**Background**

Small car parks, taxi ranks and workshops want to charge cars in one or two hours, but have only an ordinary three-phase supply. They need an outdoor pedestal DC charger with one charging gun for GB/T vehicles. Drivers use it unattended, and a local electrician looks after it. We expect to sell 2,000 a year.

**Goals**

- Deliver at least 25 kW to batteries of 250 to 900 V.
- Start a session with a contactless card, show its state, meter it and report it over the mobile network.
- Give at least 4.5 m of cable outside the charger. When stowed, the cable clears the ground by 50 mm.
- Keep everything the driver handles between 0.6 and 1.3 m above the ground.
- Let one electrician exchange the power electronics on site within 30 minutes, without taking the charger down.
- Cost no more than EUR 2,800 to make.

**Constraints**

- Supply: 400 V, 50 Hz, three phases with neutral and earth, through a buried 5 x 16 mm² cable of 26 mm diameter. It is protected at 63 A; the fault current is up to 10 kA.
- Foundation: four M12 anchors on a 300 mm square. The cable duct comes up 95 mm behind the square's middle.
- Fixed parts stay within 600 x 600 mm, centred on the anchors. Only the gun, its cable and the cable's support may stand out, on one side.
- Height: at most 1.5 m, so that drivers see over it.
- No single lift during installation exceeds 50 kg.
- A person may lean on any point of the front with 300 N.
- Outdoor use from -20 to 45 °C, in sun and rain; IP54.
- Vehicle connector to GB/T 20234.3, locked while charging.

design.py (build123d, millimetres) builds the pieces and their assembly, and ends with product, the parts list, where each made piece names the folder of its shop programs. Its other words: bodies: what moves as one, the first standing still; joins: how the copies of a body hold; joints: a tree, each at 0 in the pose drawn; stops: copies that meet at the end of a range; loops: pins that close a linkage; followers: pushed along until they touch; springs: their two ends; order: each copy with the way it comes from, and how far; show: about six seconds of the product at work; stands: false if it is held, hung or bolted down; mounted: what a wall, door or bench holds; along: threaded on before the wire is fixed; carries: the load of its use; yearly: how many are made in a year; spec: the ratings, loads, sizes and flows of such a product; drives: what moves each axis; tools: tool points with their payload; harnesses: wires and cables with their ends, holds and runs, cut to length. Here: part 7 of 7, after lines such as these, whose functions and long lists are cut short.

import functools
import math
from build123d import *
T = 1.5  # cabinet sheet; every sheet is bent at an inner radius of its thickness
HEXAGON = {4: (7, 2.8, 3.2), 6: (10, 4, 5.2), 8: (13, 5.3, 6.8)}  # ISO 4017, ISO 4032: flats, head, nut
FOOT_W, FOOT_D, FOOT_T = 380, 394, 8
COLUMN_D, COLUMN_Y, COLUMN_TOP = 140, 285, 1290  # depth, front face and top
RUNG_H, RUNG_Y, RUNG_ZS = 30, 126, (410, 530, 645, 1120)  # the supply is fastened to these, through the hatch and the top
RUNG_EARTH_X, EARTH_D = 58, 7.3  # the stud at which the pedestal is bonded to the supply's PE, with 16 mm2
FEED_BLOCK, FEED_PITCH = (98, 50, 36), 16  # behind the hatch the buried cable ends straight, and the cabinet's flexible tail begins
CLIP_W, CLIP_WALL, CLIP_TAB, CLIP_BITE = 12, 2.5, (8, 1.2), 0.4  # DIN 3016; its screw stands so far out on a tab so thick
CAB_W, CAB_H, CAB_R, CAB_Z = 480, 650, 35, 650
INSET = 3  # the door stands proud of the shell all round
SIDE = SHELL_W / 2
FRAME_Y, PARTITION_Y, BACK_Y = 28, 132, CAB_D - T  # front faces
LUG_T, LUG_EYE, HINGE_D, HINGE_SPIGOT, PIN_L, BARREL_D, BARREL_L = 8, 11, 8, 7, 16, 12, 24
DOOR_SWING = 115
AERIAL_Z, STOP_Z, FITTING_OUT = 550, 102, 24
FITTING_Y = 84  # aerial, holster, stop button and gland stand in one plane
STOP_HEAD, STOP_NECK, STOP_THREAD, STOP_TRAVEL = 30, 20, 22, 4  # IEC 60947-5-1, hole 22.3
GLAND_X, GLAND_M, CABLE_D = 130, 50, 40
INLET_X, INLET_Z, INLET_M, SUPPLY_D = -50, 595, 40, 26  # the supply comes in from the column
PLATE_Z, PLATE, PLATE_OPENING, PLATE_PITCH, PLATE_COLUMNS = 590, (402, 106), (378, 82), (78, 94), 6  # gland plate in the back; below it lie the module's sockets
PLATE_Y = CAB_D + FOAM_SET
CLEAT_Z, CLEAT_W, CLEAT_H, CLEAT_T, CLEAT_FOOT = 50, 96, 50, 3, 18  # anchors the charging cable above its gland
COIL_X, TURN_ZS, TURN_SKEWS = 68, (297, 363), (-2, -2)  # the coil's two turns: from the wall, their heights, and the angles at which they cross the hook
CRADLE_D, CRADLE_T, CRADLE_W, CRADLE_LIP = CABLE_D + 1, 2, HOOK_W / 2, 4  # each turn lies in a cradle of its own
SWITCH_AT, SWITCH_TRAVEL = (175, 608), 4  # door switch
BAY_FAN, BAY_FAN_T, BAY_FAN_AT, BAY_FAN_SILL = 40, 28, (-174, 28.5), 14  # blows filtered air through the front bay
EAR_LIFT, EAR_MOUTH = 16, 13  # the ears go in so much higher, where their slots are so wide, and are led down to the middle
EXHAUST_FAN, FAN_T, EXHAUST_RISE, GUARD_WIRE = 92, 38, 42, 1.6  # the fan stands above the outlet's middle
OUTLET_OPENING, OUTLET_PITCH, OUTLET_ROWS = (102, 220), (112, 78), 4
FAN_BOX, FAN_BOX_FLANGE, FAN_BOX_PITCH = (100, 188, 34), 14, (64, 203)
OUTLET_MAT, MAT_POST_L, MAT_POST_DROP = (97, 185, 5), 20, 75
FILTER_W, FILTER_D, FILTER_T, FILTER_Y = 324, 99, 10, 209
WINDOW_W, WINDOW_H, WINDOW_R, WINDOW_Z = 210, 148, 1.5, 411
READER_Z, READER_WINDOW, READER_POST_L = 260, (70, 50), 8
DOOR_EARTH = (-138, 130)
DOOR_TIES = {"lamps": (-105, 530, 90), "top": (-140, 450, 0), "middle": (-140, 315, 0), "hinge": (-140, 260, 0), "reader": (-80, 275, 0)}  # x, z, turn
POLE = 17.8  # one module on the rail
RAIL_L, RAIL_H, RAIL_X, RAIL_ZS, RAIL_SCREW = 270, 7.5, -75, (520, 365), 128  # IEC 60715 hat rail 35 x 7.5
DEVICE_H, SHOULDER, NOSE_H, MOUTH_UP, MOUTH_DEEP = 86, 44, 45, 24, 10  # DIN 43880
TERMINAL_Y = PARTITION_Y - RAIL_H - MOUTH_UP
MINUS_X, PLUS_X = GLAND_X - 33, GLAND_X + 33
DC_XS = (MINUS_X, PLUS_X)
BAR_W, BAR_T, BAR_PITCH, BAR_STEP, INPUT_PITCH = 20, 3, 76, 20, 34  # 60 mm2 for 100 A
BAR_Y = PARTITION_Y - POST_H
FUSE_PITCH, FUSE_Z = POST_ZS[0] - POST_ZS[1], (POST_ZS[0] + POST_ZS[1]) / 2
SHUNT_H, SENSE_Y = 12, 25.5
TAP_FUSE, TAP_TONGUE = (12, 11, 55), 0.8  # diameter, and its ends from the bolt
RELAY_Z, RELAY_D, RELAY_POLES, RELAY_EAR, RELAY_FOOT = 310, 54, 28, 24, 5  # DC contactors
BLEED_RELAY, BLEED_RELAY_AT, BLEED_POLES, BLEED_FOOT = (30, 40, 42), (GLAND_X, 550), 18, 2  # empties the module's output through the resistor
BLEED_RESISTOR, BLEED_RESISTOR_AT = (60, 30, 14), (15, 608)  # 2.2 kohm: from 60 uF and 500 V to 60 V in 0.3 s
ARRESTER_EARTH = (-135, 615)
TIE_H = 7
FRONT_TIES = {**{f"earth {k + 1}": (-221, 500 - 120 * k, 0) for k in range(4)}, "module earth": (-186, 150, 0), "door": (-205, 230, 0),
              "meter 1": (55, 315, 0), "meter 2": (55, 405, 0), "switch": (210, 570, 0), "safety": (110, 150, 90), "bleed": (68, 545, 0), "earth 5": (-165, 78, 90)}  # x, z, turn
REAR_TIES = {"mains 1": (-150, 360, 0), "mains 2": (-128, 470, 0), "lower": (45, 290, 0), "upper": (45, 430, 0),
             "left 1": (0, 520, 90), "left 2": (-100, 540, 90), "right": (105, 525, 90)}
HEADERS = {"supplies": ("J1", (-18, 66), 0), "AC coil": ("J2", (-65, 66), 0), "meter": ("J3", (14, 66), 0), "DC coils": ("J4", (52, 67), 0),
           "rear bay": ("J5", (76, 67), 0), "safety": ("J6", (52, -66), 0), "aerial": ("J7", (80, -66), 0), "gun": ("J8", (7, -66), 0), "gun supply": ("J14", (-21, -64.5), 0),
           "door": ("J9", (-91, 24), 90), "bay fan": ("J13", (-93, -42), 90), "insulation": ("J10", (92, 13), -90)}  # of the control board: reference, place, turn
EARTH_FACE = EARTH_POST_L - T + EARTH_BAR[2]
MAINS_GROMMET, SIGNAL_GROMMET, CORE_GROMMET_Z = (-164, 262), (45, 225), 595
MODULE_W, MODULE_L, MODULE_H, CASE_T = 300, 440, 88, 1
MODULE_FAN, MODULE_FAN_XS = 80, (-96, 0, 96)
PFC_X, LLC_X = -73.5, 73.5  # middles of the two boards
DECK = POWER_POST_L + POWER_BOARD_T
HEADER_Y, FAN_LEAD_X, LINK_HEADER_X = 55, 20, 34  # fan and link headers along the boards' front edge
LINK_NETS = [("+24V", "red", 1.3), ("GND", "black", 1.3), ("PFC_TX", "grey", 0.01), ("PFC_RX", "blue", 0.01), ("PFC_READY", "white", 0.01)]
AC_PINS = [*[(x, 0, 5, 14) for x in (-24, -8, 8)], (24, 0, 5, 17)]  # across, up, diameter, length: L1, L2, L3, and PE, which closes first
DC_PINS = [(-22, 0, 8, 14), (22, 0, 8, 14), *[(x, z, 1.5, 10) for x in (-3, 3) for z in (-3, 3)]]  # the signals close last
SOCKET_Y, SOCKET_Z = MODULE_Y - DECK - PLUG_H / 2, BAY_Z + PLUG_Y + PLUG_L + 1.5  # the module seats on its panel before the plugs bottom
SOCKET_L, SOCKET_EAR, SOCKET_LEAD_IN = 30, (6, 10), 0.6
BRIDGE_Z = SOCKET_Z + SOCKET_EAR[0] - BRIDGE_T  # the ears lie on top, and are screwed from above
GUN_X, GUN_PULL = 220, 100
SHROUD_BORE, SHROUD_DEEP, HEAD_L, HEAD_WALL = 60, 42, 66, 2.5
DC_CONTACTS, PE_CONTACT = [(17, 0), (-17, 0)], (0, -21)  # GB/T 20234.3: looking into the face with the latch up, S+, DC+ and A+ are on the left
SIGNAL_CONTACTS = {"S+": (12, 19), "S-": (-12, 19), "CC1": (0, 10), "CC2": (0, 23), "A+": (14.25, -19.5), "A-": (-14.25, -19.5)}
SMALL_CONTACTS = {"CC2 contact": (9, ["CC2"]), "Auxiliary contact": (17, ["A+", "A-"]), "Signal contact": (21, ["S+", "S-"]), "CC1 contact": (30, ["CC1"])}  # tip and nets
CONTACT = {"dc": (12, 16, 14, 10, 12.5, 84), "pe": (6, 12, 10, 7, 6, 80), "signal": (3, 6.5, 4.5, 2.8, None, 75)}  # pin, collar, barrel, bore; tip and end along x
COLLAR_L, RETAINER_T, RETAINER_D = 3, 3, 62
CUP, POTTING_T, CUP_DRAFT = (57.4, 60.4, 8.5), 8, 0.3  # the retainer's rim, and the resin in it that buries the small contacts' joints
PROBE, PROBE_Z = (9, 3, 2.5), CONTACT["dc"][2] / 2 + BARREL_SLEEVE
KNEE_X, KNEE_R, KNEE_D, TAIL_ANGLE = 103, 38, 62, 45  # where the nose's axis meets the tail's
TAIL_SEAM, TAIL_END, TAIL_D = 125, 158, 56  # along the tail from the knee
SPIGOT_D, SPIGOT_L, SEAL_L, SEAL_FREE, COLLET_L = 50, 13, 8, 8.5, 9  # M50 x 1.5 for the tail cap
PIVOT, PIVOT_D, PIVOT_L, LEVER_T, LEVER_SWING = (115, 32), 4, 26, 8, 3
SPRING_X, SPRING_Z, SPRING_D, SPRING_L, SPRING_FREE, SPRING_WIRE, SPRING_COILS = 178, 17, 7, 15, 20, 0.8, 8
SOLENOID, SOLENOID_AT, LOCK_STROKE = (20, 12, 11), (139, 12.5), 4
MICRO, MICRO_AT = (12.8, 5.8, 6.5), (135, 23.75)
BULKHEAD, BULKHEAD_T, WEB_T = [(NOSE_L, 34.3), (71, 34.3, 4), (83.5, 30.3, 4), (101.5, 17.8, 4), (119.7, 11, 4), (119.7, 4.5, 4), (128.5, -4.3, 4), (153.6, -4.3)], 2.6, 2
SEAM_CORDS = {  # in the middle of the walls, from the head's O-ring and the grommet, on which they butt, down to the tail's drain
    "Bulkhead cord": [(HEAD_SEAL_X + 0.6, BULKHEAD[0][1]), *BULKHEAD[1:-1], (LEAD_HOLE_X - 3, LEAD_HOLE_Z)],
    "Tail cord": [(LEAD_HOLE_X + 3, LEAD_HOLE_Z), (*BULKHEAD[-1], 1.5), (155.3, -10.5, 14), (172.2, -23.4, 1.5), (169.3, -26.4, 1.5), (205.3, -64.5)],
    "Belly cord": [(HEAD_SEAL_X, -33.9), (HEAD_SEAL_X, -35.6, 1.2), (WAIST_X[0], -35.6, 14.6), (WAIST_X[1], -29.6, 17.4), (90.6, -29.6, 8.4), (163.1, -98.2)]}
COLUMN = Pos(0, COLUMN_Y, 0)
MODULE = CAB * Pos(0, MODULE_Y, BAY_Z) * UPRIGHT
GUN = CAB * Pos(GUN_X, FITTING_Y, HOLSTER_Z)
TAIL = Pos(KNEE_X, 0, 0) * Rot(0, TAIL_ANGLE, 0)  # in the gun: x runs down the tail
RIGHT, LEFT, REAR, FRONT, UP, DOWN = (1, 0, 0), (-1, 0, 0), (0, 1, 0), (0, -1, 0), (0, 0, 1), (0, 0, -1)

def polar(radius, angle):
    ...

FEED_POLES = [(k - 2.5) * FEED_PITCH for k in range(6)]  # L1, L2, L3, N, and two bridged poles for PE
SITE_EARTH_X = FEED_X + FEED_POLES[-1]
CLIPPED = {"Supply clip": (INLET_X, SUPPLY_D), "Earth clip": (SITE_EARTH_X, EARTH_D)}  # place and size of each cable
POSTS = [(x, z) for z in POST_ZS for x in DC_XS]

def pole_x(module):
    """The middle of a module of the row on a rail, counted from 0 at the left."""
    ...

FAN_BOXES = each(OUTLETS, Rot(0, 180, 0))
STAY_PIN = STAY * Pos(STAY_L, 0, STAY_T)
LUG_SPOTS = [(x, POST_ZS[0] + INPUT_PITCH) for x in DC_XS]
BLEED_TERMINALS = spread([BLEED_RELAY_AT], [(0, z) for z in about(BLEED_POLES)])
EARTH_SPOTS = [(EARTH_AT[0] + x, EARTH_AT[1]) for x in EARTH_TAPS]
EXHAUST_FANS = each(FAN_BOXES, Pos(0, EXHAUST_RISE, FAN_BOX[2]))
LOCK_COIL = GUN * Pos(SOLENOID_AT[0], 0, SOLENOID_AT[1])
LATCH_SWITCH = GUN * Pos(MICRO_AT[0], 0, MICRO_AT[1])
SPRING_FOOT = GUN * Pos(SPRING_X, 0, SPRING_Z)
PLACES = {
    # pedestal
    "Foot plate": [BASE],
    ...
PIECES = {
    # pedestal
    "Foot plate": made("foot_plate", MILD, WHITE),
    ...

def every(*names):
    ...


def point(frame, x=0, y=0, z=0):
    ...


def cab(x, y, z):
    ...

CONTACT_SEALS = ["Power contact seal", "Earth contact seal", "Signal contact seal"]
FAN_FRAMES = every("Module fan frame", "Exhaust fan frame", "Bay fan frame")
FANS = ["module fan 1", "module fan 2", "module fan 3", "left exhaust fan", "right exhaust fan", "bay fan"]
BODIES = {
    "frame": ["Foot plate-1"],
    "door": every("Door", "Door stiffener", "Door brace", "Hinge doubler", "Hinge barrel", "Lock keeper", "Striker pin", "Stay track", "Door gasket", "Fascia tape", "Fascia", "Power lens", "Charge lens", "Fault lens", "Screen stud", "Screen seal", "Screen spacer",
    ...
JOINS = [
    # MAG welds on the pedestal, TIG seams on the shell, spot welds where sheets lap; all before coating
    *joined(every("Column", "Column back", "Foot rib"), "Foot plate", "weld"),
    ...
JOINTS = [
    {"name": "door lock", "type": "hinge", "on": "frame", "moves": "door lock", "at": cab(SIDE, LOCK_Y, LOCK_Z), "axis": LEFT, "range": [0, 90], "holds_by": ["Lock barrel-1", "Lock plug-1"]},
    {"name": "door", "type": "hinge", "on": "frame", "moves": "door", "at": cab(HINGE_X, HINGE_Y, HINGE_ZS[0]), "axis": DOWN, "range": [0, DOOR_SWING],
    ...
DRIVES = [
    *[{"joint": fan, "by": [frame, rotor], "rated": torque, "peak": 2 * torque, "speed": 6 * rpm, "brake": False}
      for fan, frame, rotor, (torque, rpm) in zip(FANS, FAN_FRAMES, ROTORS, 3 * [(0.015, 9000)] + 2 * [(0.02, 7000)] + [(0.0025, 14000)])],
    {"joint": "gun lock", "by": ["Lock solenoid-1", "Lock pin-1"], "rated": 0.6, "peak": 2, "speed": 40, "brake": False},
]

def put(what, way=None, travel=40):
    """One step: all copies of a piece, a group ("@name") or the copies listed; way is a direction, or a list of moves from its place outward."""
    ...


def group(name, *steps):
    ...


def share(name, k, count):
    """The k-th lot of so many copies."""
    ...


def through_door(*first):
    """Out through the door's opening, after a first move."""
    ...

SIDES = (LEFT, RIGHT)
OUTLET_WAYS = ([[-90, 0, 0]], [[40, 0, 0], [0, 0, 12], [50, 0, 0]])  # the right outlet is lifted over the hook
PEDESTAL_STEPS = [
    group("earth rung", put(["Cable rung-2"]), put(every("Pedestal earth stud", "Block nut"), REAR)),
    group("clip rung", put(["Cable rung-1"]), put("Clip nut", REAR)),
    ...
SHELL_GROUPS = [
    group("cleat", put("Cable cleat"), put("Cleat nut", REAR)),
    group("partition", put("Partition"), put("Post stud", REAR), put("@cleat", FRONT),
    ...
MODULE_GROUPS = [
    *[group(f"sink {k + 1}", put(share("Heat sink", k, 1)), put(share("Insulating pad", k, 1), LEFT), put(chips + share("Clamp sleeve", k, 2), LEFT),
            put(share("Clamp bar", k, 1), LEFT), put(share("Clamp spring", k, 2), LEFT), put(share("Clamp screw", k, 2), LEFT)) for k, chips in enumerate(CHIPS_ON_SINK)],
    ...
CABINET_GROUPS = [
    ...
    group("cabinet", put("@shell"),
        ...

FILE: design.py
          *[put(what, [[0, 0, PLATE_Z - BRIDGE_Z - SOCKET_L], [0, 80, 0]]) for what in (every("AC socket", "DC socket"), "Socket screw")],
          put("Side duct", [[0, -12, 0], *through_door(-20, 0, 0)]), put("Bleed resistor", [[0, -20, 0], *through_door(0, 0, -20)]),
          put("@holster", RIGHT), put("Holster screw", RIGHT), put("@hook", RIGHT), put("Hook bolt", [[18, 0, 0], [0, 130, 0]]),
          put("Aerial", RIGHT), put("Aerial nut", through_door(-40, 0, 0)),
          put(every("Emergency stop body", "Emergency stop head"), RIGHT, 50), put("Emergency stop nut", through_door(-45, 0, 0)),
          put(every("Lock barrel", "Lock plug"), RIGHT, 50), put("Lock nut", through_door(-45, 0, 0)),
          put("Lock cam", through_door(-10, 0, 0)), put("Cam washer", through_door(-10, 0, 0)), put("Cam screw", through_door(-20, 0, 0)),
          put(every("Door switch", "Door switch plunger"), [[0, 40, 0], [0, 0, -50], [0, -120, 0]]), put("Door switch nut", FRONT),
          *[put([copy], [[0, -25, 0], *through_door(math.copysign(30, -x), 0, 0)]) for copy, (x, _, _) in zip(every("Front tie mount"), FRONT_TIES.values())],
          *[put(what, FRONT, 160) for what in (
              "@upper rail", "@lower rail", "Rail screw", ["Arrester earth nut-1"], ["Arrester earth nut-2"],
              "Earth bar", "Earth washer", "Earth screw", "Control board", "Control board screw", "Insulator", "DC contactor",
              "Contactor screw", every("Bleed relay", "Board duct"),
              "Panel nut", "Bleed washer", "Bleed screw", "@input bar 1", "@input bar 2", "Contactor bar", every("Fuse", "Shunt"), "Tap fuse", "Conical washer", "Bar bolt", "Sense washer", "Sense screw")],
          *[put(what, through_door(0, 0, 30)) for what in (
              ["Stay friction washer-1"], "@stay", ["Stay friction washer-2"], "Stay washer", *[[disc] for disc in every("Stay disc spring")], "Stay screw")],
          put("Stay nut", [[0, 0, -9], [-55, 0, 0], *through_door(0, 0, 50)]),
          put("@gland plate", REAR), put("Plate screw", REAR),
          *[step for k, way in enumerate(SIDES) for step in (put(f"@outlet {k + 1}", OUTLET_WAYS[k]), put(share("Outlet screw", k, 2 * OUTLET_ROWS), way))],
          put("Module catch", [[-25, 0, 0], [0, 0, -60]]), put("Catch screw", DOWN), put("Catch nut", [[0, 0, 9], [0, -30, 0], [-30, 0, 0], [0, 0, -40]]),
          put("@power module", DOWN, 530), put("Module screw", DOWN, 70), put("@filter", DOWN), put("Filter screw", DOWN)),
]

DOOR_GROUP = group(
    "door", put("Door"), put(every("Hinge doubler", "Door brace", "Stay track", "Door earth stud"), REAR), put(every("Door stiffener", "Hinge barrel"), REAR), put("@keeper", REAR),
    put(every("Screen stud", "Lamp standoff", "Reader standoff"), FRONT),
    put("Door gasket", REAR), put("Fascia tape", FRONT), put("Fascia", FRONT), put(every("Power lens", "Charge lens", "Fault lens"), FRONT), put("Screen seal", REAR), put("Screen spacer", REAR),
    put(every("Touch screen", "Screen glass"), REAR), put("Screen nut", REAR), put(every("Lamp board", "Card reader"), REAR),
    put(every("Lamp board screw", "Reader screw", "Door tie mount"), REAR), *[put([nut], REAR) for nut in every("Door earth nut")])

DOWN_TAIL = tuple(TAIL.x_axis.direction)
GUN_GROUPS = [
    # cap, clamp, seal, nipple, sleeves and retainer are threaded on the cable; each core is joined to its loose contact, and the head then goes over the pins
    group("contact head", put("Contact retainer"), *[put([copy], LEFT, 70) for copy in every("Power contact", "Earth contact")], put(every(*SMALL_CONTACTS), LEFT, 70),
          put(every(*CONTACT_SEALS), LEFT, 70), put("Gun head", LEFT, 70), put("Head seal", RIGHT), put("Retainer screw", RIGHT), put("Pin cap", LEFT),
          put("Barrel sleeve", RIGHT), put(every("Temperature probe", "Coding resistor"), RIGHT), {"put": every("Gun potting"), "in_place": "poured"}),
    group("rear shell", put("Gun rear shell"), put("Gun screw seal", FRONT)),
    group("gun", put("Gun front shell"), put(every(*SEAM_CORDS), REAR), put("@contact head", REAR, 60), put(every("Lock solenoid", "Lock pin"), REAR), put(every("Latch switch", "Latch switch plunger"), REAR),
          put(every("Gun grommet", "Tail nipple"), REAR, 60), put("Latch pin", REAR), put("Latch lever", REAR, 60), put("Latch spring", REAR), put("@rear shell", REAR, 60), put(every("Gun screw", "Long gun screw"), REAR, 60),
          put("Cable seal", DOWN_TAIL), put("Cable clamp", DOWN_TAIL), put("Tail cap", DOWN_TAIL)),
]

ORDER = [
    *SHELL_GROUPS, *MODULE_GROUPS, *CABINET_GROUPS, DOOR_GROUP, *GUN_GROUPS, *PEDESTAL_STEPS,
    put("@cabinet", [[0, 0, EAR_LIFT], [0, -80, 0]]), put("Anti-theft screw", UP, 150), put("Blanking screw", UP),
    put("Notch grommet", [[0, 15, 0], [0, 0, 90]]),  # threaded on the tail, and pressed home from inside through the column's open top
    put(every(*CLIPPED), FRONT, COLUMN_D), put("Clip screw", FRONT, COLUMN_D),
    put("@gun", RIGHT, GUN_PULL),  # with its button pressed
    put("Cable saddle", [[0, -10, 0], *through_door(0, 0, 30)]), put("Saddle screw", FRONT, 160),
    put("Board duct cover", FRONT, 160), put("Side duct cover", [[0, -38, 0], *through_door(-17.3, 0, 0)]),
    put(every("Long pillar", "Short pillar"), FRONT, 160), put(every("DC guard", "AC guard"), FRONT, 160), put("Guard screw", FRONT, 160),
    put("@hatch cover", FRONT), put("Cover screw", FRONT), put("@cap", UP), *[put(share("Cap screw", k, 1), way) for k, way in enumerate(SIDES)],
    *[put(what, [[0, 0, PIN_L + 1], [0, -80, 0]]) for what in ("Hinge washer", "@door")],  # with the lock turned open
]

# ---------------------------------------------------------------- wiring
# Supplies
#   400 V 3N~ 46 A    from the ground to the terminals behind the column's hatch, and by a flexible 5 x 16 mm2 to the leakage breaker; 16 mm2 to the AC contactor and on to the module
#   200-1000 V 100 A  from the module, 50 mm2, through fuse (+), shunt (-) and both DC contactors to the gun
#   230 V 6 A         from L1 of the comb, which also feeds the arrester, through the auxiliary breaker, 1.5 mm2, to both rail supplies
#   24 V 4.2 A        from the control supply to the control board, and from there to screen, meter, coils, bay fan and exhaust fans
#   12 V 10 A         from the vehicle supply through a relay on the control board to A+ and A- of the gun, 4 mm2
# Loads and inputs, each on a plug of the control board
#   exhaust fans      24 V, PWM and tacho, with the module's CAN in "Rear bay"; the module's own fans run from its boards
#   bay fan           24 V, PWM and tacho, in "Bay fan"
#   contactor coils   "AC coil" and "DC coils", fed through the stop button's first contact and the door switch in "Safety loop"
#   gun               lock solenoid, latch switch (CC1), both temperature probes and CAN (S+, S-) in "Charging cable"
#   door              screen (RS485), card reader (UART) and lamps in "Door loom"
#   bleed relay       after a charge it lays 2.2 kohm across the module's output, in "Bleed circuit"; its coil is in "Safety loop"
#   meter             the shunt's pair in "Meter sense"; the fused plus comes by a way of its own from the bleed relay's terminal
#   insulation        both poles behind the contactors, and earth, in "Insulation sense"; the board's ground is bonded there
# The supply's PE is bonded to the pedestal and to the site's earth at the terminals in the column, and to the cabinet at its earth bar.
# Power wires that cross the module's exhaust, at up to 68 C, are rated 90 C or more.
# Every thin lead from the plus bar, and both from the vehicle's side of the contactors, start at a 2 A fuse that is bolted on the bar.
# The vehicle's and the module's CAN and the screen's RS485 are screened twisted pairs, with the screen on the control board's ground.
def end(on, by, at, out, **more):
    return {"on": on, "by": by, "at": at, "out": list(out), **more}


def stripped(at, along, **more):
    """Where a cable's jacket ends."""
    return {"by": "strip", "at": at, "along": list(along), **more}


def lug(on, size, spot, face, out, **more):
    """A ring terminal under a screw or nut that faces the door."""
    return end(on, f"ring M{size}", cab(spot[0], face, spot[1]), out, **{"row": list(FRONT), **more})


def earth_lug(k, out=UP, **more):
    return lug(f"Earth screw-{k + 1}", 6, EARTH_SPOTS[k], PARTITION_Y - EARTH_FACE, out, **more)


def fused(k):
    place = PLACES["Tap fuse"][k]
    return end(f"Tap fuse-{k + 1}", "lead", point(place, TAP_FUSE[2], 0, TAP_FUSE[0] / 2), [round(v, 3) for v in place.x_axis.direction])


def cage(on, rail, module, out):
    """A ferrule in the upper or lower terminal of a device on a rail."""
    return end(on, "ferrule", cab(pole_x(module), TERMINAL_Y, RAIL_ZS[rail] + out[2] * (DEVICE_H / 2 - MOUTH_DEEP)), out)


def cages(on, rail, middle, out):
    """Ferrules in a row of terminals."""
    return end(on, "ferrule", cab(pole_x(middle), TERMINAL_Y, RAIL_ZS[rail] + out[2] * DEVICE_H / 2), out, row=list(RIGHT), pitch=POLE)


def socket_pin(on, x, **more):
    return end(on, "ferrule", cab(x, SOCKET_Y, SOCKET_Z + SOCKET_L), UP, **more)


def header(name, **more):
    return {"board": "Control board-1", "ref": HEADERS[name][0], **more}


def contact_end(on, by, spot, x=HEAD_L + 2):
    return end(on, by, point(GUN, x, *spot), RIGHT)


def sleeve_leads(on):
    name, k = on.split("-")
    return end(on, "lead", point(PLACES[name][int(k) - 1], PROBE[0], 0, PROBE[2] / 2), RIGHT, row=list(REAR), pitch=1.5)


def tie(place, name, across, along=UP):
    """A cable tie round a bundle so thick, on the mount of that name."""
    k = list({"Door": DOOR_TIES, "Front": FRONT_TIES, "Rear": REAR_TIES}[place]).index(name)
    return {"tie": f"{place} tie mount-{k + 1}", "at": point(PLACES[f"{place} tie mount"][k], z=TIE_H + across / 2), "along": list(along)}


def breakout(at, along, **more):
    return {"at": at, "along": list(along), **more}


def rung_tie(k):
    return {"tie": f"Cable rung-{k + 1}", "at": point(COLUMN, INLET_X, RUNG_Y - SUPPLY_D / 2, RUNG_ZS[k]), "along": list(UP), "after": ON_SITE}


def rung_clip(name):
    return {"by": f"{name}-1", "at": point(PLACES[name][0], z=CLIPPED[name][1] / 2 + CLIP_WALL), "along": list(UP), "after": f"{name}-1"}


def feed_terminal(k, out, **more):
    return end("Supply terminals-1", "ferrule", point(PLACES["Supply terminals"][0], FEED_POLES[k], out[2] * FEED_BLOCK[1] / 2, FEED_BLOCK[2] / 2), out, **more)


def on_hook(turn):
    """A turn of the coil, which its weight keeps in its cradle."""
    return {"by": f"Hook cradle-{turn + 1}", "at": point(PLACES["Hook cradle"][turn]), "along": [round(v, 3) for v in (*polar(1, TURN_SKEWS[turn] - 90), 0)], "after": "@gun"}


def way(*corners):
    return [cab(*corner) for corner in corners]


def sleeved(*via):
    return {"via": list(via), "cover": "sleeve"}


def chain(name, after, wire, *parts):
    """Single wires from end to end; between two ends stands the length, with the corners of the way."""
    net, size, amps = wire
    ends = dict(zip("abc", parts[::2]))
    legs = list(zip("ab", "bc", parts[1::2]))
    return {"name": name, "after": after, "ends": ends, "runs": [[a, leg[0], *way(*leg[1:]), b] for a, b, leg in legs],
            "wires": [[net, f"{a}.1", f"{b}.1", size, amps] for a, b, _ in legs]}


def pin_to_pin(a, first, b, size, *nets):
    """Wires (net, colour, amps) from pins of a, counted from first, to the pins of b."""
    return [[net, f"{a}.{first + k}", f"{b}.{k + 1}", f"{size} {colour}", amps] for k, (net, colour, amps) in enumerate(nets)]


def data_pair(a, b, *cores):
    """Two cores and the screen's drain wire, each as (net, pin of a, pin of b, colour)."""
    return {"kind": "3x0.25 screened twisted pair with drain wire, flexible", "d": 3.6, "from": a, "to": b,
            "cores": [[net, str(first), str(last), colour, 0.05] for net, first, last, colour in cores]}


PHASES = {"L1": "brown", "L2": "black", "L3": "grey"}
EARTH_WIRE, UP_TAIL, WIRED = "green-yellow", [-v for v in DOWN_TAIL], "Sense screw-1"

MAINS = [*[(net, colour, 46) for net, colour in PHASES.items()], ("N", "blue", 2), ("PE", EARTH_WIRE, 0)]
MAINS_CORES, ON_SITE = [[net, str(k + 1), str(k + 1), colour, amps] for k, (net, colour, amps) in enumerate(MAINS)], "Anti-theft screw-1"
FEED_LENGTHS = (73, 75, 81, 91, 103)
FEEDER = {
    "name": "Feeder", "after": ON_SITE,
    "ends": {"ground": {"by": "open", "at": [-28, COLUMN_Y + COLUMN_D / 2 + 25, FOOT_T], "out": list(UP)},
             "strip": stripped(point(COLUMN, INLET_X, RUNG_Y - CLIP_WALL - SUPPLY_D / 2, RUNG_ZS[0] + 20), UP), **{net: feed_terminal(k, DOWN) for k, (net, _, _) in enumerate(MAINS)}},
    "holds": {"clip": rung_clip("Supply clip")},
    "runs": [["ground", 405, "clip", 20, "strip"], *[["strip", length, net] for length, (net, _, _) in zip(FEED_LENGTHS, MAINS)]],
    "cables": [{"kind": "5x16 supply cable", "d": SUPPLY_D, "from": "ground", "to": "strip", "cores": MAINS_CORES}],
    "wires": [[net, f"strip.{k + 1}", f"{net}.1", f"16 mm2 {colour}", amps] for k, (net, colour, amps) in enumerate(MAINS)],
}
SUPPLY = {  # wired in at the works; on site its free end is let down the column's open top
    "name": "Supply", "after": "Plate screw-1",
    "ends": {"tail": stripped(point(COLUMN, INLET_X, RUNG_Y - SUPPLY_D / 2, RUNG_ZS[2] - 15), DOWN, after=ON_SITE),
             **{f"feed {net}": feed_terminal(k, UP, after=ON_SITE) for k, (net, _, _) in enumerate(MAINS)},
             "strip": stripped(cab(INLET_X, PARTITION_Y - 10, INLET_Z), FRONT), "PE": earth_lug(1),
             **{net: cage("Leakage breaker-1", 0, k, UP) for k, net in enumerate([*PHASES, "N"])}},
    "holds": {"gland": {"by": "Input gland-1", "at": cab(INLET_X, PLATE_Y + T + 22, INLET_Z), "along": list(FRONT)}, "r3": rung_tie(2), "r4": rung_tie(3),
              **{f"t{k}": tie("Front", f"earth {k}", EARTH_D) for k in (1, 2, 3, 4)}, "t5": tie("Front", "earth 5", EARTH_D, RIGHT)},
    "runs": [["tail", 15, "r3", 475, "r4", 198, "gland", 163, "strip"], *[["tail", length, f"feed {net}"] for length, (net, _, _) in zip(FEED_LENGTHS, MAINS)],
             ["strip", 225, *way((-75, 70, 600), (-160, 85, 610)), "L1"], ["strip", 190, *way((-75, 78, 602), (-142, 90, 608)), "L2"],
             ["strip", 160, *way((-75, 86, 600), (-125, 95, 603)), "L3"], ["strip", 130, *way((-75, 92, 597), (-110, 98, 595)), "N"],
             ["strip", 315, *way((-70, 90, 618), (-170, 108, 625), (-218, 120, 570)), "t1", 121, "t2", 121, "t3", 121, "t4",
              99, *way((-205, 123, 92)), "t5", 104, *way((-115, 116, 90)), "PE"]],
    "cables": [{"kind": "5x16 flexible EPR rubber cable H07BN4-F, 90 C", "d": SUPPLY_D, "from": "tail", "to": "strip", "cores": MAINS_CORES}],
    "wires": [[net, f"{a}.{k + 1}", f"{b}.1", f"16 mm2 {colour}", amps] for k, (net, colour, amps) in enumerate(MAINS) for a, b in (("strip", net), ("tail", f"feed {net}"))],
}

MODULE_MAINS = {
    "name": "Module mains", "after": WIRED,
    "ends": {**{net: cage("AC contactor-1", 1, k, DOWN) for k, net in enumerate(PHASES)}, "PE": earth_lug(2),
             **{f"socket {net}": socket_pin("AC socket-1", PFC_X + pin[0]) for net, pin in zip([*PHASES, "PE"], AC_PINS)}},
    "holds": {"grommet": breakout(cab(MAINS_GROMMET[0], PARTITION_Y - 6, MAINS_GROMMET[1]), REAR), "front": tie("Front", "module earth", EARTH_D),
              "low": tie("Rear", "mains 1", 17.5), "rear": tie("Rear", "mains 2", 17.5)},
    "runs": [sleeved("L1", 77, "grommet"), sleeved("L2", 74, "grommet"), sleeved("L3", 77, "grommet"),
             ["PE", 200, *way((-85, 106, 90), (-165, 108, 92)), "front", 135, *way((-175, 100, 235)), "grommet"],
             ["grommet", 135, *way((-160, 165, 285)), "low", 120, "rear"],
             ["rear", 200, *way((-130, 160, 535), (-112, 210, 570)), "socket L1"],
             ["rear", 210, *way((-122, 158, 540), (-98, 208, 572)), "socket L2"],
             ["rear", 205, *way((-114, 157, 532), (-84, 205, 570)), "socket L3"],
             ["rear", 200, *way((-106, 156, 524), (-70, 200, 564)), "socket PE"]],
    "wires": [[net, f"{net}.1", f"socket {net}.1", f"16 mm2 silicone {colour}", amps] for net, colour, amps in MAINS if net != "N"],
}

SINGLE_WIRES = [
    chain("Module minus", WIRED, ("DC-", "50 mm2 silicone black", 100), socket_pin("DC socket-1", LLC_X + DC_PINS[0][0]),
          [260, (65, 215, 585), (MINUS_X, 150, 595), (MINUS_X, 120, 595)], lug("Bar bolt-7", 8, LUG_SPOTS[0], BAR_Y - BAR_T, UP)),
    chain("Module plus", WIRED, ("DC+", "50 mm2 silicone red", 100), socket_pin("DC socket-1", LLC_X + DC_PINS[1][0]),
          [270, (120, 215, 585), (PLUS_X, 150, 595), (PLUS_X, 120, 595)], lug("Bar bolt-8", 8, LUG_SPOTS[1], BAR_Y - BAR_T, UP)),
    *[chain(f"Link {net}", WIRED, (net, f"16 mm2 flex {colour}", 46), cage("Leakage breaker-1", 0, k, DOWN), [85, (pole_x(k), TERMINAL_Y + 14, sum(RAIL_ZS) / 2)],
            cage("AC contactor-1", 1, k, UP)) for k, (net, colour) in enumerate(PHASES.items())],  # bowed, so that either device comes off its rail alone
    chain("Arrester earth", WIRED, ("PE", f"6 mm2 {EARTH_WIRE}", 0), cage("Surge arrester-1", 0, 5, UP), [85, (-95, 120, 590)],
          lug("Arrester earth stud-1", 6, ARRESTER_EARTH, PARTITION_Y - HEXAGON[6][2], RIGHT)),
    chain("Auxiliary line", WIRED, ("L", "1.5 mm2 brown", 2), cage("Auxiliary breaker-1", 0, 8, UP),
          [325, (-20, 106, 576), (40, 110, 572), (54, 115, 520), (38, 122, 468), (-25, 112, 445)], cage("Vehicle supply-1", 1, 8, UP),
          [70, (-57, 112, 425)], cage("Control supply-1", 1, 6, UP)),
    chain("Auxiliary neutral", WIRED, ("N", "1.5 mm2 blue", 2), cage("Leakage breaker-1", 0, 3, DOWN), [98, (-112, 104, 440)], cage("Control supply-1", 1, 5, UP),
          [56, (-75, 94, 418)], cage("Vehicle supply-1", 1, 7, UP)),
    chain("Door earth", "@door", ("PE", f"6 mm2 flex {EARTH_WIRE}", 0), earth_lug(0, (-1, 0, 1)), [285, (-150, 90, 85), (-190, 60, 68), (-160, 28, 76)],
          lug("Door earth stud-1", 6, DOOR_EARTH, T + HEXAGON[6][2], DOWN, row=list(REAR))),
]

PEDESTAL_BOND = {
    "name": "Pedestal bond", "after": "Block screw-1",
    "ends": {"pole": feed_terminal(5, UP),
             "stud": end("Pedestal earth stud-1", "ring M6", point(COLUMN, RUNG_EARTH_X, RUNG_Y - HEXAGON[6][2], RUNG_ZS[1]), (0.5, 0, 1), row=list(FRONT))},
    "runs": [["pole", 150, point(COLUMN, 48, RUNG_Y - 14, RUNG_ZS[1] + 85), "stud"]],
    "wires": [["PE", "pole.1", "stud.1", f"16 mm2 flex {EARTH_WIRE}", 0]],
}
SITE_EARTH = {
    "name": "Site earth", "after": ON_SITE,
    "ends": {"pole": feed_terminal(5, DOWN), "ground": {"by": "open", "at": [SITE_EARTH_X, COLUMN_Y + COLUMN_D / 2 + 25, FOOT_T], "out": list(UP)}},
    "holds": {"clip": rung_clip("Earth clip")},
    "runs": [["pole", 92, "clip", 405, "ground"]],
    "wires": [["PE", "pole.1", "ground.1", f"16 mm2 {EARTH_WIRE}", 0]],
}

BLEED_CIRCUIT = {
    "name": "Bleed circuit", "after": WIRED,
    "ends": {"plus": fused(0), "meter": cages("Energy meter-1", 0, 12, UP), "minus": lug("Bar bolt-1", 8, POSTS[0], BAR_Y - 2 * BAR_T, LEFT),
             **{name: lug(f"Bleed screw-{k + 1}", 4, BLEED_TERMINALS[k], PARTITION_Y - BLEED_RELAY[2], out) for k, (name, out) in enumerate((("relay in", LEFT), ("relay out", UP)))},
             "resistor": end("Bleed resistor-1", "lead", point(PLACES["Bleed resistor"][0], BLEED_RESISTOR[0] / 2, -9, BLEED_RESISTOR[2] / 2), RIGHT, row=list(FRONT), pitch=4)},
    "holds": {"tie": tie("Front", "bleed", 4)},
    "runs": [["plus", 33, "relay in"], sleeved("relay in", 130, *way((97, 106, 555), (60, 104, 588)), "meter"),
             sleeved("relay out", 125, *way((120, 105, 585), (100, 120, 570), (70, 122, 585)), "resistor"), sleeved("resistor", 69, "tie", 90, "minus")],
    "wires": [[net, a, b, f"0.75 mm2 silicone {colour}", 0.5] for net, a, b, colour in (
        ("DC+", "plus.1", "relay in.1", "red"), ("DC+", "relay in.1", "meter.1", "red"), ("BLEED", "relay out.1", "resistor.2", "red"), ("DC-", "resistor.1", "minus.1", "black"))],
}

LOW_VOLTAGE = {
    "name": "Low voltage", "after": WIRED,
    "ends": {"board": header("supplies"), "control": cages("Control supply-1", 1, 5.5, DOWN), "vehicle": cages("Vehicle supply-1", 1, 8.5, DOWN)},
    "runs": [["board", 102, *way((-82, 80, 250), (-80, 86, 264), (-80, 97, 288)), "control"],
             ["board", 148, *way((-99, 78, 250), (-100, 86, 264), (-85, 106, 276), (-55, 106, 276), (-40, 102, 288)), "vehicle"]],
    "wires": pin_to_pin("board", 1, "control", "1.5 mm2", ("24V_IN", "red", 4.2), ("GND", "black", 4.2))
    + pin_to_pin("board", 3, "vehicle", "2.5 mm2", ("AUX_12V", "orange", 10), ("AUX_RETURN", "black", 10)),
}

AC_COIL = {
    "name": "AC coil", "after": WIRED,
    "ends": {"board": header("AC coil"), "coil": end("AC contactor-1", "ferrule", cab(pole_x(1.5), TERMINAL_Y - 14, RAIL_ZS[1] - DEVICE_H / 2), DOWN, row=list(RIGHT), pitch=6)},
    "runs": [sleeved("board", 100, "coil")],
    "wires": pin_to_pin("board", 1, "coil", "0.5 mm2", ("COIL_24V", "red", 0.2), ("K_AC", "white", 0.2)),
}

DC_COILS = {
    "name": "DC coils", "after": WIRED,
    "ends": {"board": header("DC coils"),
             **{f"K{k + 1}": end(f"DC contactor-{k + 1}", "lead", cab(x, PARTITION_Y - 12, RELAY_Z - RELAY_D / 2), DOWN) for k, x in enumerate(DC_XS)}},
    "holds": {"fork": breakout(cab(72, PARTITION_Y - 12, 266), LEFT)},
    "runs": [["board", 148, *way((-21, 84, 248), (-20, 90, 264), (-5, 108, 276), (30, 118, 276)), "fork"], ["fork", 35, "K1"], ["fork", 110, "K2"]],
    "wires": [wire for k in (1, 2) for wire in pin_to_pin("board", 4 * k - 3, f"K{k}", "AWG22", ("COIL_24V", "red", 0.1), (f"K_DC{k}", "black", 0.1),
                                                          (f"MIRROR{k}", "white", 0.01), ("GND", "white", 0.01))],
}

METER_BUS = {
    "name": "Meter bus", "after": WIRED,
    "ends": {"board": header("meter"), "meter": cages("Energy meter-1", 0, 10.5, DOWN)},
    "holds": {"upper": tie("Front", "meter 2", 4.8), "lower": tie("Front", "meter 1", 4.8)},
    "runs": [{"via": ["board", 205, *way((-60, 80, 248), (-60, 84, 264), (-42, 90, 278), (28, 104, 279), (52, 119, 292)), "lower", 92, "upper"], "cover": "twisted"},
             ["upper", 95, *way((30, 108, 440)), "meter"]],
    "wires": pin_to_pin("board", 1, "meter", "0.5 mm2", ("METER_24V", "red", 0.1), ("GND", "black", 0.1), ("METER_A", "white", 0.01), ("METER_B", "violet", 0.01)),
}

METER_SENSE = {
    "name": "Meter sense", "after": WIRED,
    "ends": {"meter": {**cages("Energy meter-1", 0, 10.5, UP), "pins": {str(k + 1): cab(pole_x(m), TERMINAL_Y, RAIL_ZS[0] + DEVICE_H / 2) for k, m in enumerate((9, 10))}},
             **{name: lug(f"Sense screw-{k}", 4, (MINUS_X, FUSE_Z + s * SENSE_Y), BAR_Y - BAR_T - SHUNT_H, LEFT) for name, k, s in (("low", 1, -1), ("high", 2, 1))}},
    "holds": {"fork": breakout(cab(64, 88, 530), UP)},
    "runs": [sleeved("meter", 135, *way((35, 96, 600)), "fork"), sleeved("fork", 80, "high"),
             sleeved("fork", 140, *way((59, 92, 470), (58, 88, 435)), "low")],
    "wires": [[net, f"meter.{k + 1}", f"{name}.1", f"0.75 mm2 silicone {colour}", 0.01]
              for k, (net, name, colour) in enumerate((("SHUNT+", "low", "white"), ("SHUNT-", "high", "black")))],
}

INSULATION_SENSE = {
    "name": "Insulation sense", "after": WIRED,
    "ends": {"board": header("insulation"), "earth": earth_lug(3),
             "minus": fused(1), "plus": fused(2)},
    "runs": [sleeved("board", 110, *way((58, 80, 200)), "minus"), sleeved("board", 210, *way((45, 80, 230), (62, 100, 260), (95, 108, 254)), "plus"), ["board", 160, "earth"]],
    "wires": [["DC+", "board.1", "plus.1", "0.75 mm2 silicone red", 0.01], ["DC-", "board.5", "minus.1", "0.75 mm2 silicone black", 0.01],
              ["PE", "board.9", "earth.1", f"1.5 mm2 {EARTH_WIRE}", 0]],
}

SAFETY_LOOP = {
    "name": "Safety loop", "after": WIRED,
    "ends": {"board": header("safety"), "modem": header("aerial"), "aerial": end("Aerial-1", "lead", cab(SIDE - 12, FITTING_Y, AERIAL_Z), LEFT),
             "stop": end("Emergency stop body-1", "solder", cab(SIDE - 34, FITTING_Y, STOP_Z), LEFT, row=list(UP), pitch=4),
             "switch": end("Door switch-1", "lead", cab(SWITCH_AT[0], FRAME_Y + T + 24, SWITCH_AT[1]), REAR),
             "relay": end("Bleed relay-1", "lead", point(PLACES["Bleed relay"][0], BLEED_RELAY[0] / 2, 0, 8), RIGHT)},
    "holds": {"top": tie("Front", "switch", 3), "mouth": breakout(cab(208, 122, 530), DOWN), "right": breakout(cab(160, 122, 142), LEFT),
              "low": tie("Front", "safety", 6, LEFT), "left": breakout(cab(60, 104, 122), LEFT)},
    "runs": [["switch", 110, *way((195, 105, 605)), "top", 42, "mouth"], ["aerial", 114, *way((192, 92, 560), (198, 114, 566)), "mouth"], sleeved("relay", 72, "mouth"),
             {"via": ["mouth", 420, *way((208, 118, 490), (208, 118, 200), (205, 120, 158)), "right"], "in": "Side duct-1"}, {"via": ["right", 53, "low", 70, "left"], "cover": "ties"},
             ["stop", 80, "right"], ["left", 105, *way((10, 84, 120)), "board"], ["left", 80, "modem"]],
    "wires": [["LOOP_24V", "board.1", "stop.1", "AWG22 red", 0.5], ["STOP_OK", "stop.2", "switch.1", "AWG22 orange", 0.5], ["COIL_24V", "switch.2", "board.2", "AWG22 red", 0.5],
              ["STOP_IN", "board.3", "stop.3", "AWG22 white", 0.01], ["GND", "board.4", "stop.4", "AWG22 black", 0.01],
              *pin_to_pin("board", 5, "relay", "AWG22", ("LOOP_24V", "red", 0.1), ("K_BLEED", "blue", 0.1))],
    "cables": [{"kind": "coax", "d": 2.8, "from": "aerial", "to": "modem"}],
}


def fan_nets(k, supply="FAN_24V", amps=0.9):
    return ("GND", "black", amps), (supply, "red", amps), (f"TACHO{k}", "yellow", 0.01), (f"PWM{k}", "blue", 0.01)


SOCKET_SIGNALS = {str(k + 1): cab(LLC_X + x, SOCKET_Y - z, SOCKET_Z + SOCKET_L) for k, (x, z, _, _) in enumerate(DC_PINS[2:])}  # CAN H, spare, CAN L, ground
REAR_BAY = {
    "name": "Rear bay", "after": WIRED,  # each fan is plugged on a loop that lets its outlet come right out of the wall
    "ends": {"board": header("rear bay", fitted_in_place=True), "module": socket_pin("DC socket-1", LLC_X, row=list(RIGHT), pins=SOCKET_SIGNALS),
             **{f"fan {k + 1}": end(f"Exhaust fan frame-{k + 1}", "JST XA 4", point(EXHAUST_FANS[k], side[0] * 43, 27, FAN_T), SIDES[1 - k], row=list(UP)) for k, side in enumerate(SIDES)}},
    "holds": {"lower": tie("Rear", "lower", 6.5), "upper": tie("Rear", "upper", 6.5), "right": tie("Rear", "right", 4.5, RIGHT),
              **{name: tie("Rear", name, 4.5, LEFT) for name in ("left 1", "left 2")}},
    "runs": [{"via": ["board", 180, *way((22, 84, 234), (45, 112, 225), (45, 145, 226)), "lower", 143, "upper"], "cover": "ties"},
             ["upper", 205, *way((60, 165, 535), (73, 215, 555)), "module"],
             sleeved("upper", 125, *way((35, 140, 505)), "left 1", 110, "left 2", 190, *way((-135, 150, 515), (-120, 185, 520), (-115, 175, 552)), "fan 1"),
             sleeved("upper", 135, *way((65, 141, 505)), "right", 190, *way((140, 150, 500), (125, 185, 505), (118, 175, 548)), "fan 2")],
    "wires": [wire for k in (1, 2) for wire in pin_to_pin("board", 4 * k - 3, f"fan {k}", "AWG24", *fan_nets(k))],
    "cables": [data_pair("board", "module", ("MODULE_CANH", 9, 1, "white"), ("MODULE_CANL", 10, 3, "violet"), ("GND", 11, 4, "black"))],
}

BAY_FAN_LEAD = {
    "name": "Bay fan", "after": WIRED,
    "ends": {"board": header("bay fan"), "fan": end("Bay fan frame-1", "lead", cab(BAY_FAN_AT[0] - 8, PARTITION_Y - BAY_FAN_T + 3, BAY_FAN_AT[1] + BAY_FAN / 2), UP)},
    "runs": [sleeved("fan", 118, *way((-182, 94, 85), (-176, 82, 116)), "board")],
    "wires": pin_to_pin("board", 1, "fan", "AWG24", *fan_nets(3, "BAY_24V", 0.25)),
}
FAN_LEADS = [{
    "name": f"Module fan {k + 1}", "after": "@fan panel",
    "ends": {"board": {"board": board, "ref": f"J{k + 2}"}, "fan": end(FAN_FRAMES[k], "lead", point(MODULE, x + FAN_LEAD_X, FAN_T, MODULE_H - 7), UP)},
    "runs": [["board", 72, point(MODULE, x + FAN_LEAD_X, HEADER_Y - 1, MODULE_H - 22), "fan"]],
    "wires": pin_to_pin("board", 1, "fan", "AWG24", *fan_nets(k + 1, f"FAN{k + 1}_24V")),
} for k, (x, board) in enumerate(zip(MODULE_FAN_XS, ("PFC board-1", "Converter board-1", "Converter board-1")))]

MODULE_LINK = {
    "name": "Module link", "after": "Strap screw-4",
    "ends": {"converter": {"board": "Converter board-1", "ref": "J1"}, "PFC": {"board": "PFC board-1", "ref": "J1"}},
    "runs": [sleeved("converter", 110, point(MODULE, 0, HEADER_Y + 8, DECK + 30), "PFC")],
    "wires": pin_to_pin("converter", 1, "PFC", "AWG22 600 V", *LINK_NETS),
}

DOOR_LOOM = {
    "name": "Door loom", "after": "Door tie mount-1",
    "ends": {"board": header("door", after="@door"), "screen": end("Touch screen-1", "pluggable 3.81 4", cab(-60, 20, WINDOW_Z - 63), DOWN, row=list(RIGHT)),
             "reader": end("Card reader-1", "JST XH 4", cab(0, READER_POST_L + 8, READER_Z), REAR, row=list(RIGHT)),
             "lamps": {"board": "Lamp board-1", "ref": "J1"}},
    "holds": {"by lamps": tie("Door", "lamps", 3.5, LEFT), "by reader": tie("Door", "reader", 4), "top": tie("Door", "top", 3.5), "middle": tie("Door", "middle", 6),
              "hinge": tie("Door", "hinge", 7), "frame": {**tie("Front", "door", 7), "after": "@door"}},
    "runs": [["lamps", 75, *way((-65, 34, 530)), "by lamps", 100, "top"],
             {"via": ["top", 135, "middle"], "cover": "ties", "dressed": True}, ["middle", 55, "hinge"],
             ["screen", 140, *way((-85, 22, 312), (-120, 18, 350)), "middle"], sleeved("reader", 125, *way((-30, 38, 250), (-70, 16, 248)), "by reader", 130, *way((-105, 12, 335), (-125, 12, 345)), "middle"),
             {"via": ["hinge", 290, *way((-158, 25, 170), (-175, 65, 135), (-195, 108, 165)), "frame"], "cover": "braid"},
             sleeved("frame", 175, *way((-203, 100, 262), (-190, 66, 235), (-172, 70, 198)), "board")],
    "cables": [{"kind": "2x2x0.25 screened twisted pairs, flexible", "d": 4.4, "from": "board", "to": "screen",
                "cores": [[net, str(k + 1), str(k + 1), colour, amps] for k, (net, colour, amps) in enumerate((
                    ("DOOR_24V", "red", 0.3), ("GND", "black", 0.3), ("SCREEN_A", "white", 0.01), ("SCREEN_B", "violet", 0.01)))]}],
    "wires": pin_to_pin("board", 5, "reader", "AWG24 flex", ("DOOR_5V", "orange", 0.1), ("GND", "black", 0.1), ("READER_TX", "grey", 0.01), ("READER_RX", "blue", 0.01))
    + pin_to_pin("board", 9, "lamps", "AWG24 flex", ("DOOR_5V>+5V", "orange", 0.06), ("LAMP_POWER", "yellow", 0.02), ("LAMP_CHARGE", "green", 0.02), ("LAMP_FAULT", "brown", 0.02)),
}

# The coil: from the gland up to the hook, one long turn, and a last loop into the gun. Each is a length and the way the fitter leads it, a little too far, as it springs back
FIRST_LOOP = [1130, [115, 95, 525], [115, 160, 450], [190, 215, 435], [295, 240, 435], [375, 295, 470],
              [365, 380, 545], [315, 405, 645], [280, 380, 750], [280, 325, 845], [295, 245, 925]]
LONG_LOOP = [2320, [305, 60, 935], [300, -15, 880], [295, -75, 755], [290, -85, 600], [290, -60, 445], [295, 0, 305], [305, 100, 195], [320, 240, 145],
             [335, 385, 180], [345, 490, 290], [345, 535, 430], [340, 535, 580], [330, 505, 730], [320, 435, 865], [315, 340, 965], [310, 250, 1005]]
GUN_LOOP = [1500, [330, 55, 1000], [320, -40, 935], [315, -125, 855], [320, -200, 765], [340, -255, 660], [330, -270, 550],
            [285, -225, 450], [255, -120, 410], [285, -20, 450], [380, 30, 495], [475, 40, 565], [495, 55, 675]]
GUN_CORES = {"DC+": ("red 50 mm2", 100), "DC-": ("black 50 mm2", 100), "PE": (f"{EARTH_WIRE} 25 mm2", 0), "A+": ("orange 4 mm2", 10), "A-": ("blue 4 mm2", 10),
             **{net: (f"{colour} 0.75 mm2", amps) for net, colour, amps in (
                 ("S+", "white", 0.05), ("S-", "violet", 0.05), ("CC1", "brown", 0.01), ("SIGNAL_PE", "green", 0.02), ("T1", "grey", 0.01), ("T2", "pink", 0.01),
                 ("LOCK+", "red", 0.25), ("LOCK-", "blue", 0.25), ("LOCKED", "yellow", 0.01))}}
POTTING_END = HEAD_L + RETAINER_T + POTTING_T
CORE_PIN = {net: k + 1 for k, net in enumerate(GUN_CORES)}
CORE_ENDS = ["plus.1", "minus.1", "earth.1", "supply.1", "supply.2", *[f"board.{k + 1}" for k in range(9)]]
GUN_LEADS = {"probe 1": ("T1", "SIGNAL_PE"), "probe 2": ("T2", "SIGNAL_PE"), "switch": ("CC1", "SIGNAL_PE"), "lock": ("LOCK+", "LOCK-", "LOCKED", "SIGNAL_PE"), "resistor": ("SIGNAL_PE",)}
CHARGING_CABLE = {
    "name": "Charging cable", "after": "Contact retainer-1",
    "ends": {"cabinet": stripped(cab(GLAND_X, FITTING_Y, CLEAT_Z + 45), UP, after="@gun"), "board": header("gun", after="@gun", fitted_in_place=True),
             "supply": header("gun supply", after="@gun"), "earth": earth_lug(4, after="@gun"),
             **{name: lug(f"Bar bolt-{k + 1}", 8, POSTS[k], BAR_Y - BAR_T, DOWN, after="@gun") for name, k in (("minus", 4), ("plus", 5))},
             "gun": stripped(point(GUN * TAIL, 50), UP_TAIL, body="gun"), "PE": contact_end("Earth contact-1", "weld", PE_CONTACT),
             **{net: contact_end(f"Power contact-{k + 1}", "weld", DC_CONTACTS[k]) for k, net in enumerate(("DC+", "DC-"))},  # resistance-welded in the barrels of the loose contacts
             **{net: contact_end(f"{name}-{k + 1}", "solder", SIGNAL_CONTACTS[net], CONTACT["signal"][5]) for name, (_, nets) in SMALL_CONTACTS.items() for k, net in enumerate(nets)},
             "probe 1": sleeve_leads("Temperature probe-1"), "probe 2": sleeve_leads("Temperature probe-2"), "resistor": sleeve_leads("Coding resistor-1"),
             "switch": end("Latch switch-1", "lead", point(LATCH_SWITCH, y=MICRO[1] / 2), REAR, after="Latch spring-1"),
             "lock": end("Lock solenoid-1", "lead", point(LOCK_COIL, -4, 0, -SOLENOID[2] / 2), DOWN, after="Latch spring-1")},
    "holds": {"saddle": {"by": "Cable saddle-1", "at": cab(GLAND_X, FITTING_Y, CLEAT_Z), "along": list(DOWN), "after": "Cable saddle-1"},
              "gland": {"by": "Output gland-1", "at": cab(GLAND_X, FITTING_Y, INSET - 34), "along": list(DOWN), "after": "@gun"},
              "fork": breakout(cab(-5, 62, 100), LEFT, after="@gun"), "first turn": on_hook(0), "last turn": on_hook(1),
              "clamp": {"by": "Cable clamp-1", "at": point(GUN * TAIL, TAIL_SEAM + SPIGOT_L + SEAL_L + 4), "along": list(DOWN_TAIL), "after": "Tail cap-1"},
              "grommet": {"by": "Gun grommet-1", "at": point(PLACES["Gun grommet"][0], z=-BULKHEAD_T / 2), "along": list(UP), "after": "Latch spring-1"},
              "knee": breakout(point(GUN, KNEE_X + 4, 0, 4), (-1, 0, 0.4), body="gun")},
    "runs": [["cabinet", 45, "saddle", 81, "gland", *FIRST_LOOP, "first turn", *LONG_LOOP, "last turn", *GUN_LOOP, "clamp", 100, "gun"],
             ["cabinet", 125, "plus"], ["cabinet", 125, "minus"],
             ["cabinet", 205, *way((95, 85, 125), (25, 95, 95)), "earth"],
             sleeved("cabinet", 180, *way((100, 66, 138)), "fork"), ["fork", 95, *way((-52, 68, 102)), "board"], ["fork", 125, *way((-75, 62, 102)), "supply"],
             ["gun", 85, "DC+"], ["gun", 85, "DC-"], ["gun", 80, "PE"], ["gun", 73, "A+"], ["gun", 73, "A-"],  # PE has the most slack, and is strained last
             ["gun", 53, "knee"], ["grommet", 12, "lock"], ["grommet", 37, point(LOCK_COIL, -4, 9.5), "switch"],
             {"via": ["gun", 36, "grommet"], "cover": "shrink"},  # its hot-melt lining fills the gaps between the six leads, and the grommet is stretched over it
             *[["knee", length, point(GUN, POTTING_END + 5, *SIGNAL_CONTACTS[net]), net] for net, length in (("S+", 42), ("S-", 42), ("CC1", 34))],
             sleeved("knee", 41, point(GUN, POTTING_END + 5, *SIGNAL_CONTACTS["CC2"]), "CC2"),
             ["knee", 37, "probe 1"], ["knee", 37, "probe 2"], ["knee", 33, "resistor"]],
    "cables": [{"kind": "2x50+1x25+2x4+9x0.75 charging cable, S+ and S- a twisted pair in foil with SIGNAL_PE as its drain", "d": CABLE_D, "from": "cabinet", "to": "gun",
                "cores": [[net, str(pin), str(pin), *GUN_CORES[net]] for net, pin in CORE_PIN.items()]}],
    "wires": [*[[net, f"cabinet.{pin}", CORE_ENDS[pin - 1], *GUN_CORES[net]] for net, pin in CORE_PIN.items()],
              *[[net, f"gun.{CORE_PIN[net]}", f"{net}.1", *GUN_CORES[net]] for net in ("DC+", "DC-", "PE", "A+", "A-", "S+", "S-", "CC1")],
              *[[net, f"gun.{CORE_PIN[net]}", f"{name}.{k + 1}", "AWG26 white", GUN_CORES[net][1]] for name, nets in GUN_LEADS.items() for k, net in enumerate(nets)],
              ["CC2", "resistor.2", "CC2.1", "AWG26 white", 0.01]],
}

HARNESSES = [FEEDER, SUPPLY, PEDESTAL_BOND, SITE_EARTH, MODULE_MAINS, *SINGLE_WIRES, BLEED_CIRCUIT, LOW_VOLTAGE, AC_COIL, DC_COILS, METER_BUS, METER_SENSE, INSULATION_SENSE,
             SAFETY_LOOP, REAR_BAY, BAY_FAN_LEAD, *FAN_LEADS, MODULE_LINK, DOOR_LOOM, CHARGING_CABLE]


product = {
    "name": "Pedestal DC EV charger, 30 kW, outdoor",
    "yearly": 2000,
    "pieces": PIECES,
    "bodies": BODIES,
    "joins": JOINS,
    "joints": JOINTS,
    "drives": DRIVES,
    "stops": [{"joint": "door", "at": DOOR_SWING, "between": ["Stay track-1", "Stay pin-1"]},
              {"joint": "gun", "at": 0, "between": ["Gun head-1", "Holster-1"]}],
    "loops": [{"type": "slot", "between": ["door", "stay"], "at": point(STAY_PIN), "axis": UP, "along": RIGHT}],
    "followers": [{"joint": "latch switch", "between": ["Latch switch plunger-1", "Latch lever-1"], "toward": -1},
                  {"joint": "door switch", "between": ["Door switch plunger-1", "Door-1"], "toward": 1}],
    "springs": [{"copy": "Latch spring-1", "from": ["gun", point(SPRING_FOOT)], "to": ["latch", point(SPRING_FOOT, z=SPRING_L)]}],
    "tools": [{"on": "Hook cradle-2", "at": point(PLACES["Hook cradle"][1], z=-CRADLE_D / 2), "payload_kg": 10}],
    "carries": [{"on": ["Hook cradle-2"], "newtons": 100}],
    "stands": False,
    "mounted": ["Foot plate-1"],  # on four M12 anchors, which belong to the site's foundation
    "order": ORDER,
    "harnesses": HARNESSES,
    "show": [
        {"move": {"latch": LEVER_SWING}, "seconds": 0.3},
        {"move": {"gun": GUN_PULL}, "seconds": 0.9},
        {"move": {"latch": 0}, "seconds": 0.2},
        {"move": {"gun lock": LOCK_STROKE}, "seconds": 0.2},
        {"light": True, "seconds": 0.4},
        {"move": {fan: 1440 for fan in FANS}, "seconds": 1.2, "steady": True},
        {"move": {"emergency stop": STOP_TRAVEL, "gun lock": 0}, "seconds": 0.3},
        {"move": {"door lock": 90}, "seconds": 0.4},
        {"move": {"door": 110}, "seconds": 2.2},
    ],
    "spec": {
        "grams": 70000,
        "size": [None, None, CAB_Z + CAB_H],
        "volts": 400, "amps": 46, "hz": 50, "ka": 10, "watts": 30000, "watts_lost": 1500, "cooling": "forced air", "ip": 54,
        "use": "outdoor", "celsius": [-25, 50], "ambient": 50,
        "flows": [{"of": "air", "in": cab(0, FILTER_Y, INSET + FILTER_T + 3), "out": point(box, 0, EXHAUST_RISE, FAN_BOX[2] - MAT_POST_L / 2), "bore": 2} for box in FAN_BOXES],
        "mates": [["DIN rail-1", "DIN rail"], ["Leakage breaker-1", "DIN foot"],
                  ["Shell floor-1", "gland hole M50", cab(GLAND_X, FITTING_Y, INSET), DOWN],
                  ["Gland plate-1", "gland hole M40", cab(INLET_X, PLATE_Y + T, INLET_Z), REAR],
                  ["Shell wrap-1", "22 mm hole", cab(SIDE, FITTING_Y, STOP_Z), RIGHT],
                  ["Emergency stop body-1", "22 mm device"], ["Output gland-1", "gland M50"]],
        "swap": {"pull": DOWN, "grip": "Module handle-1", "release": "four M5 screws behind the filter cover", "live": False, "tools": True},
    },
}
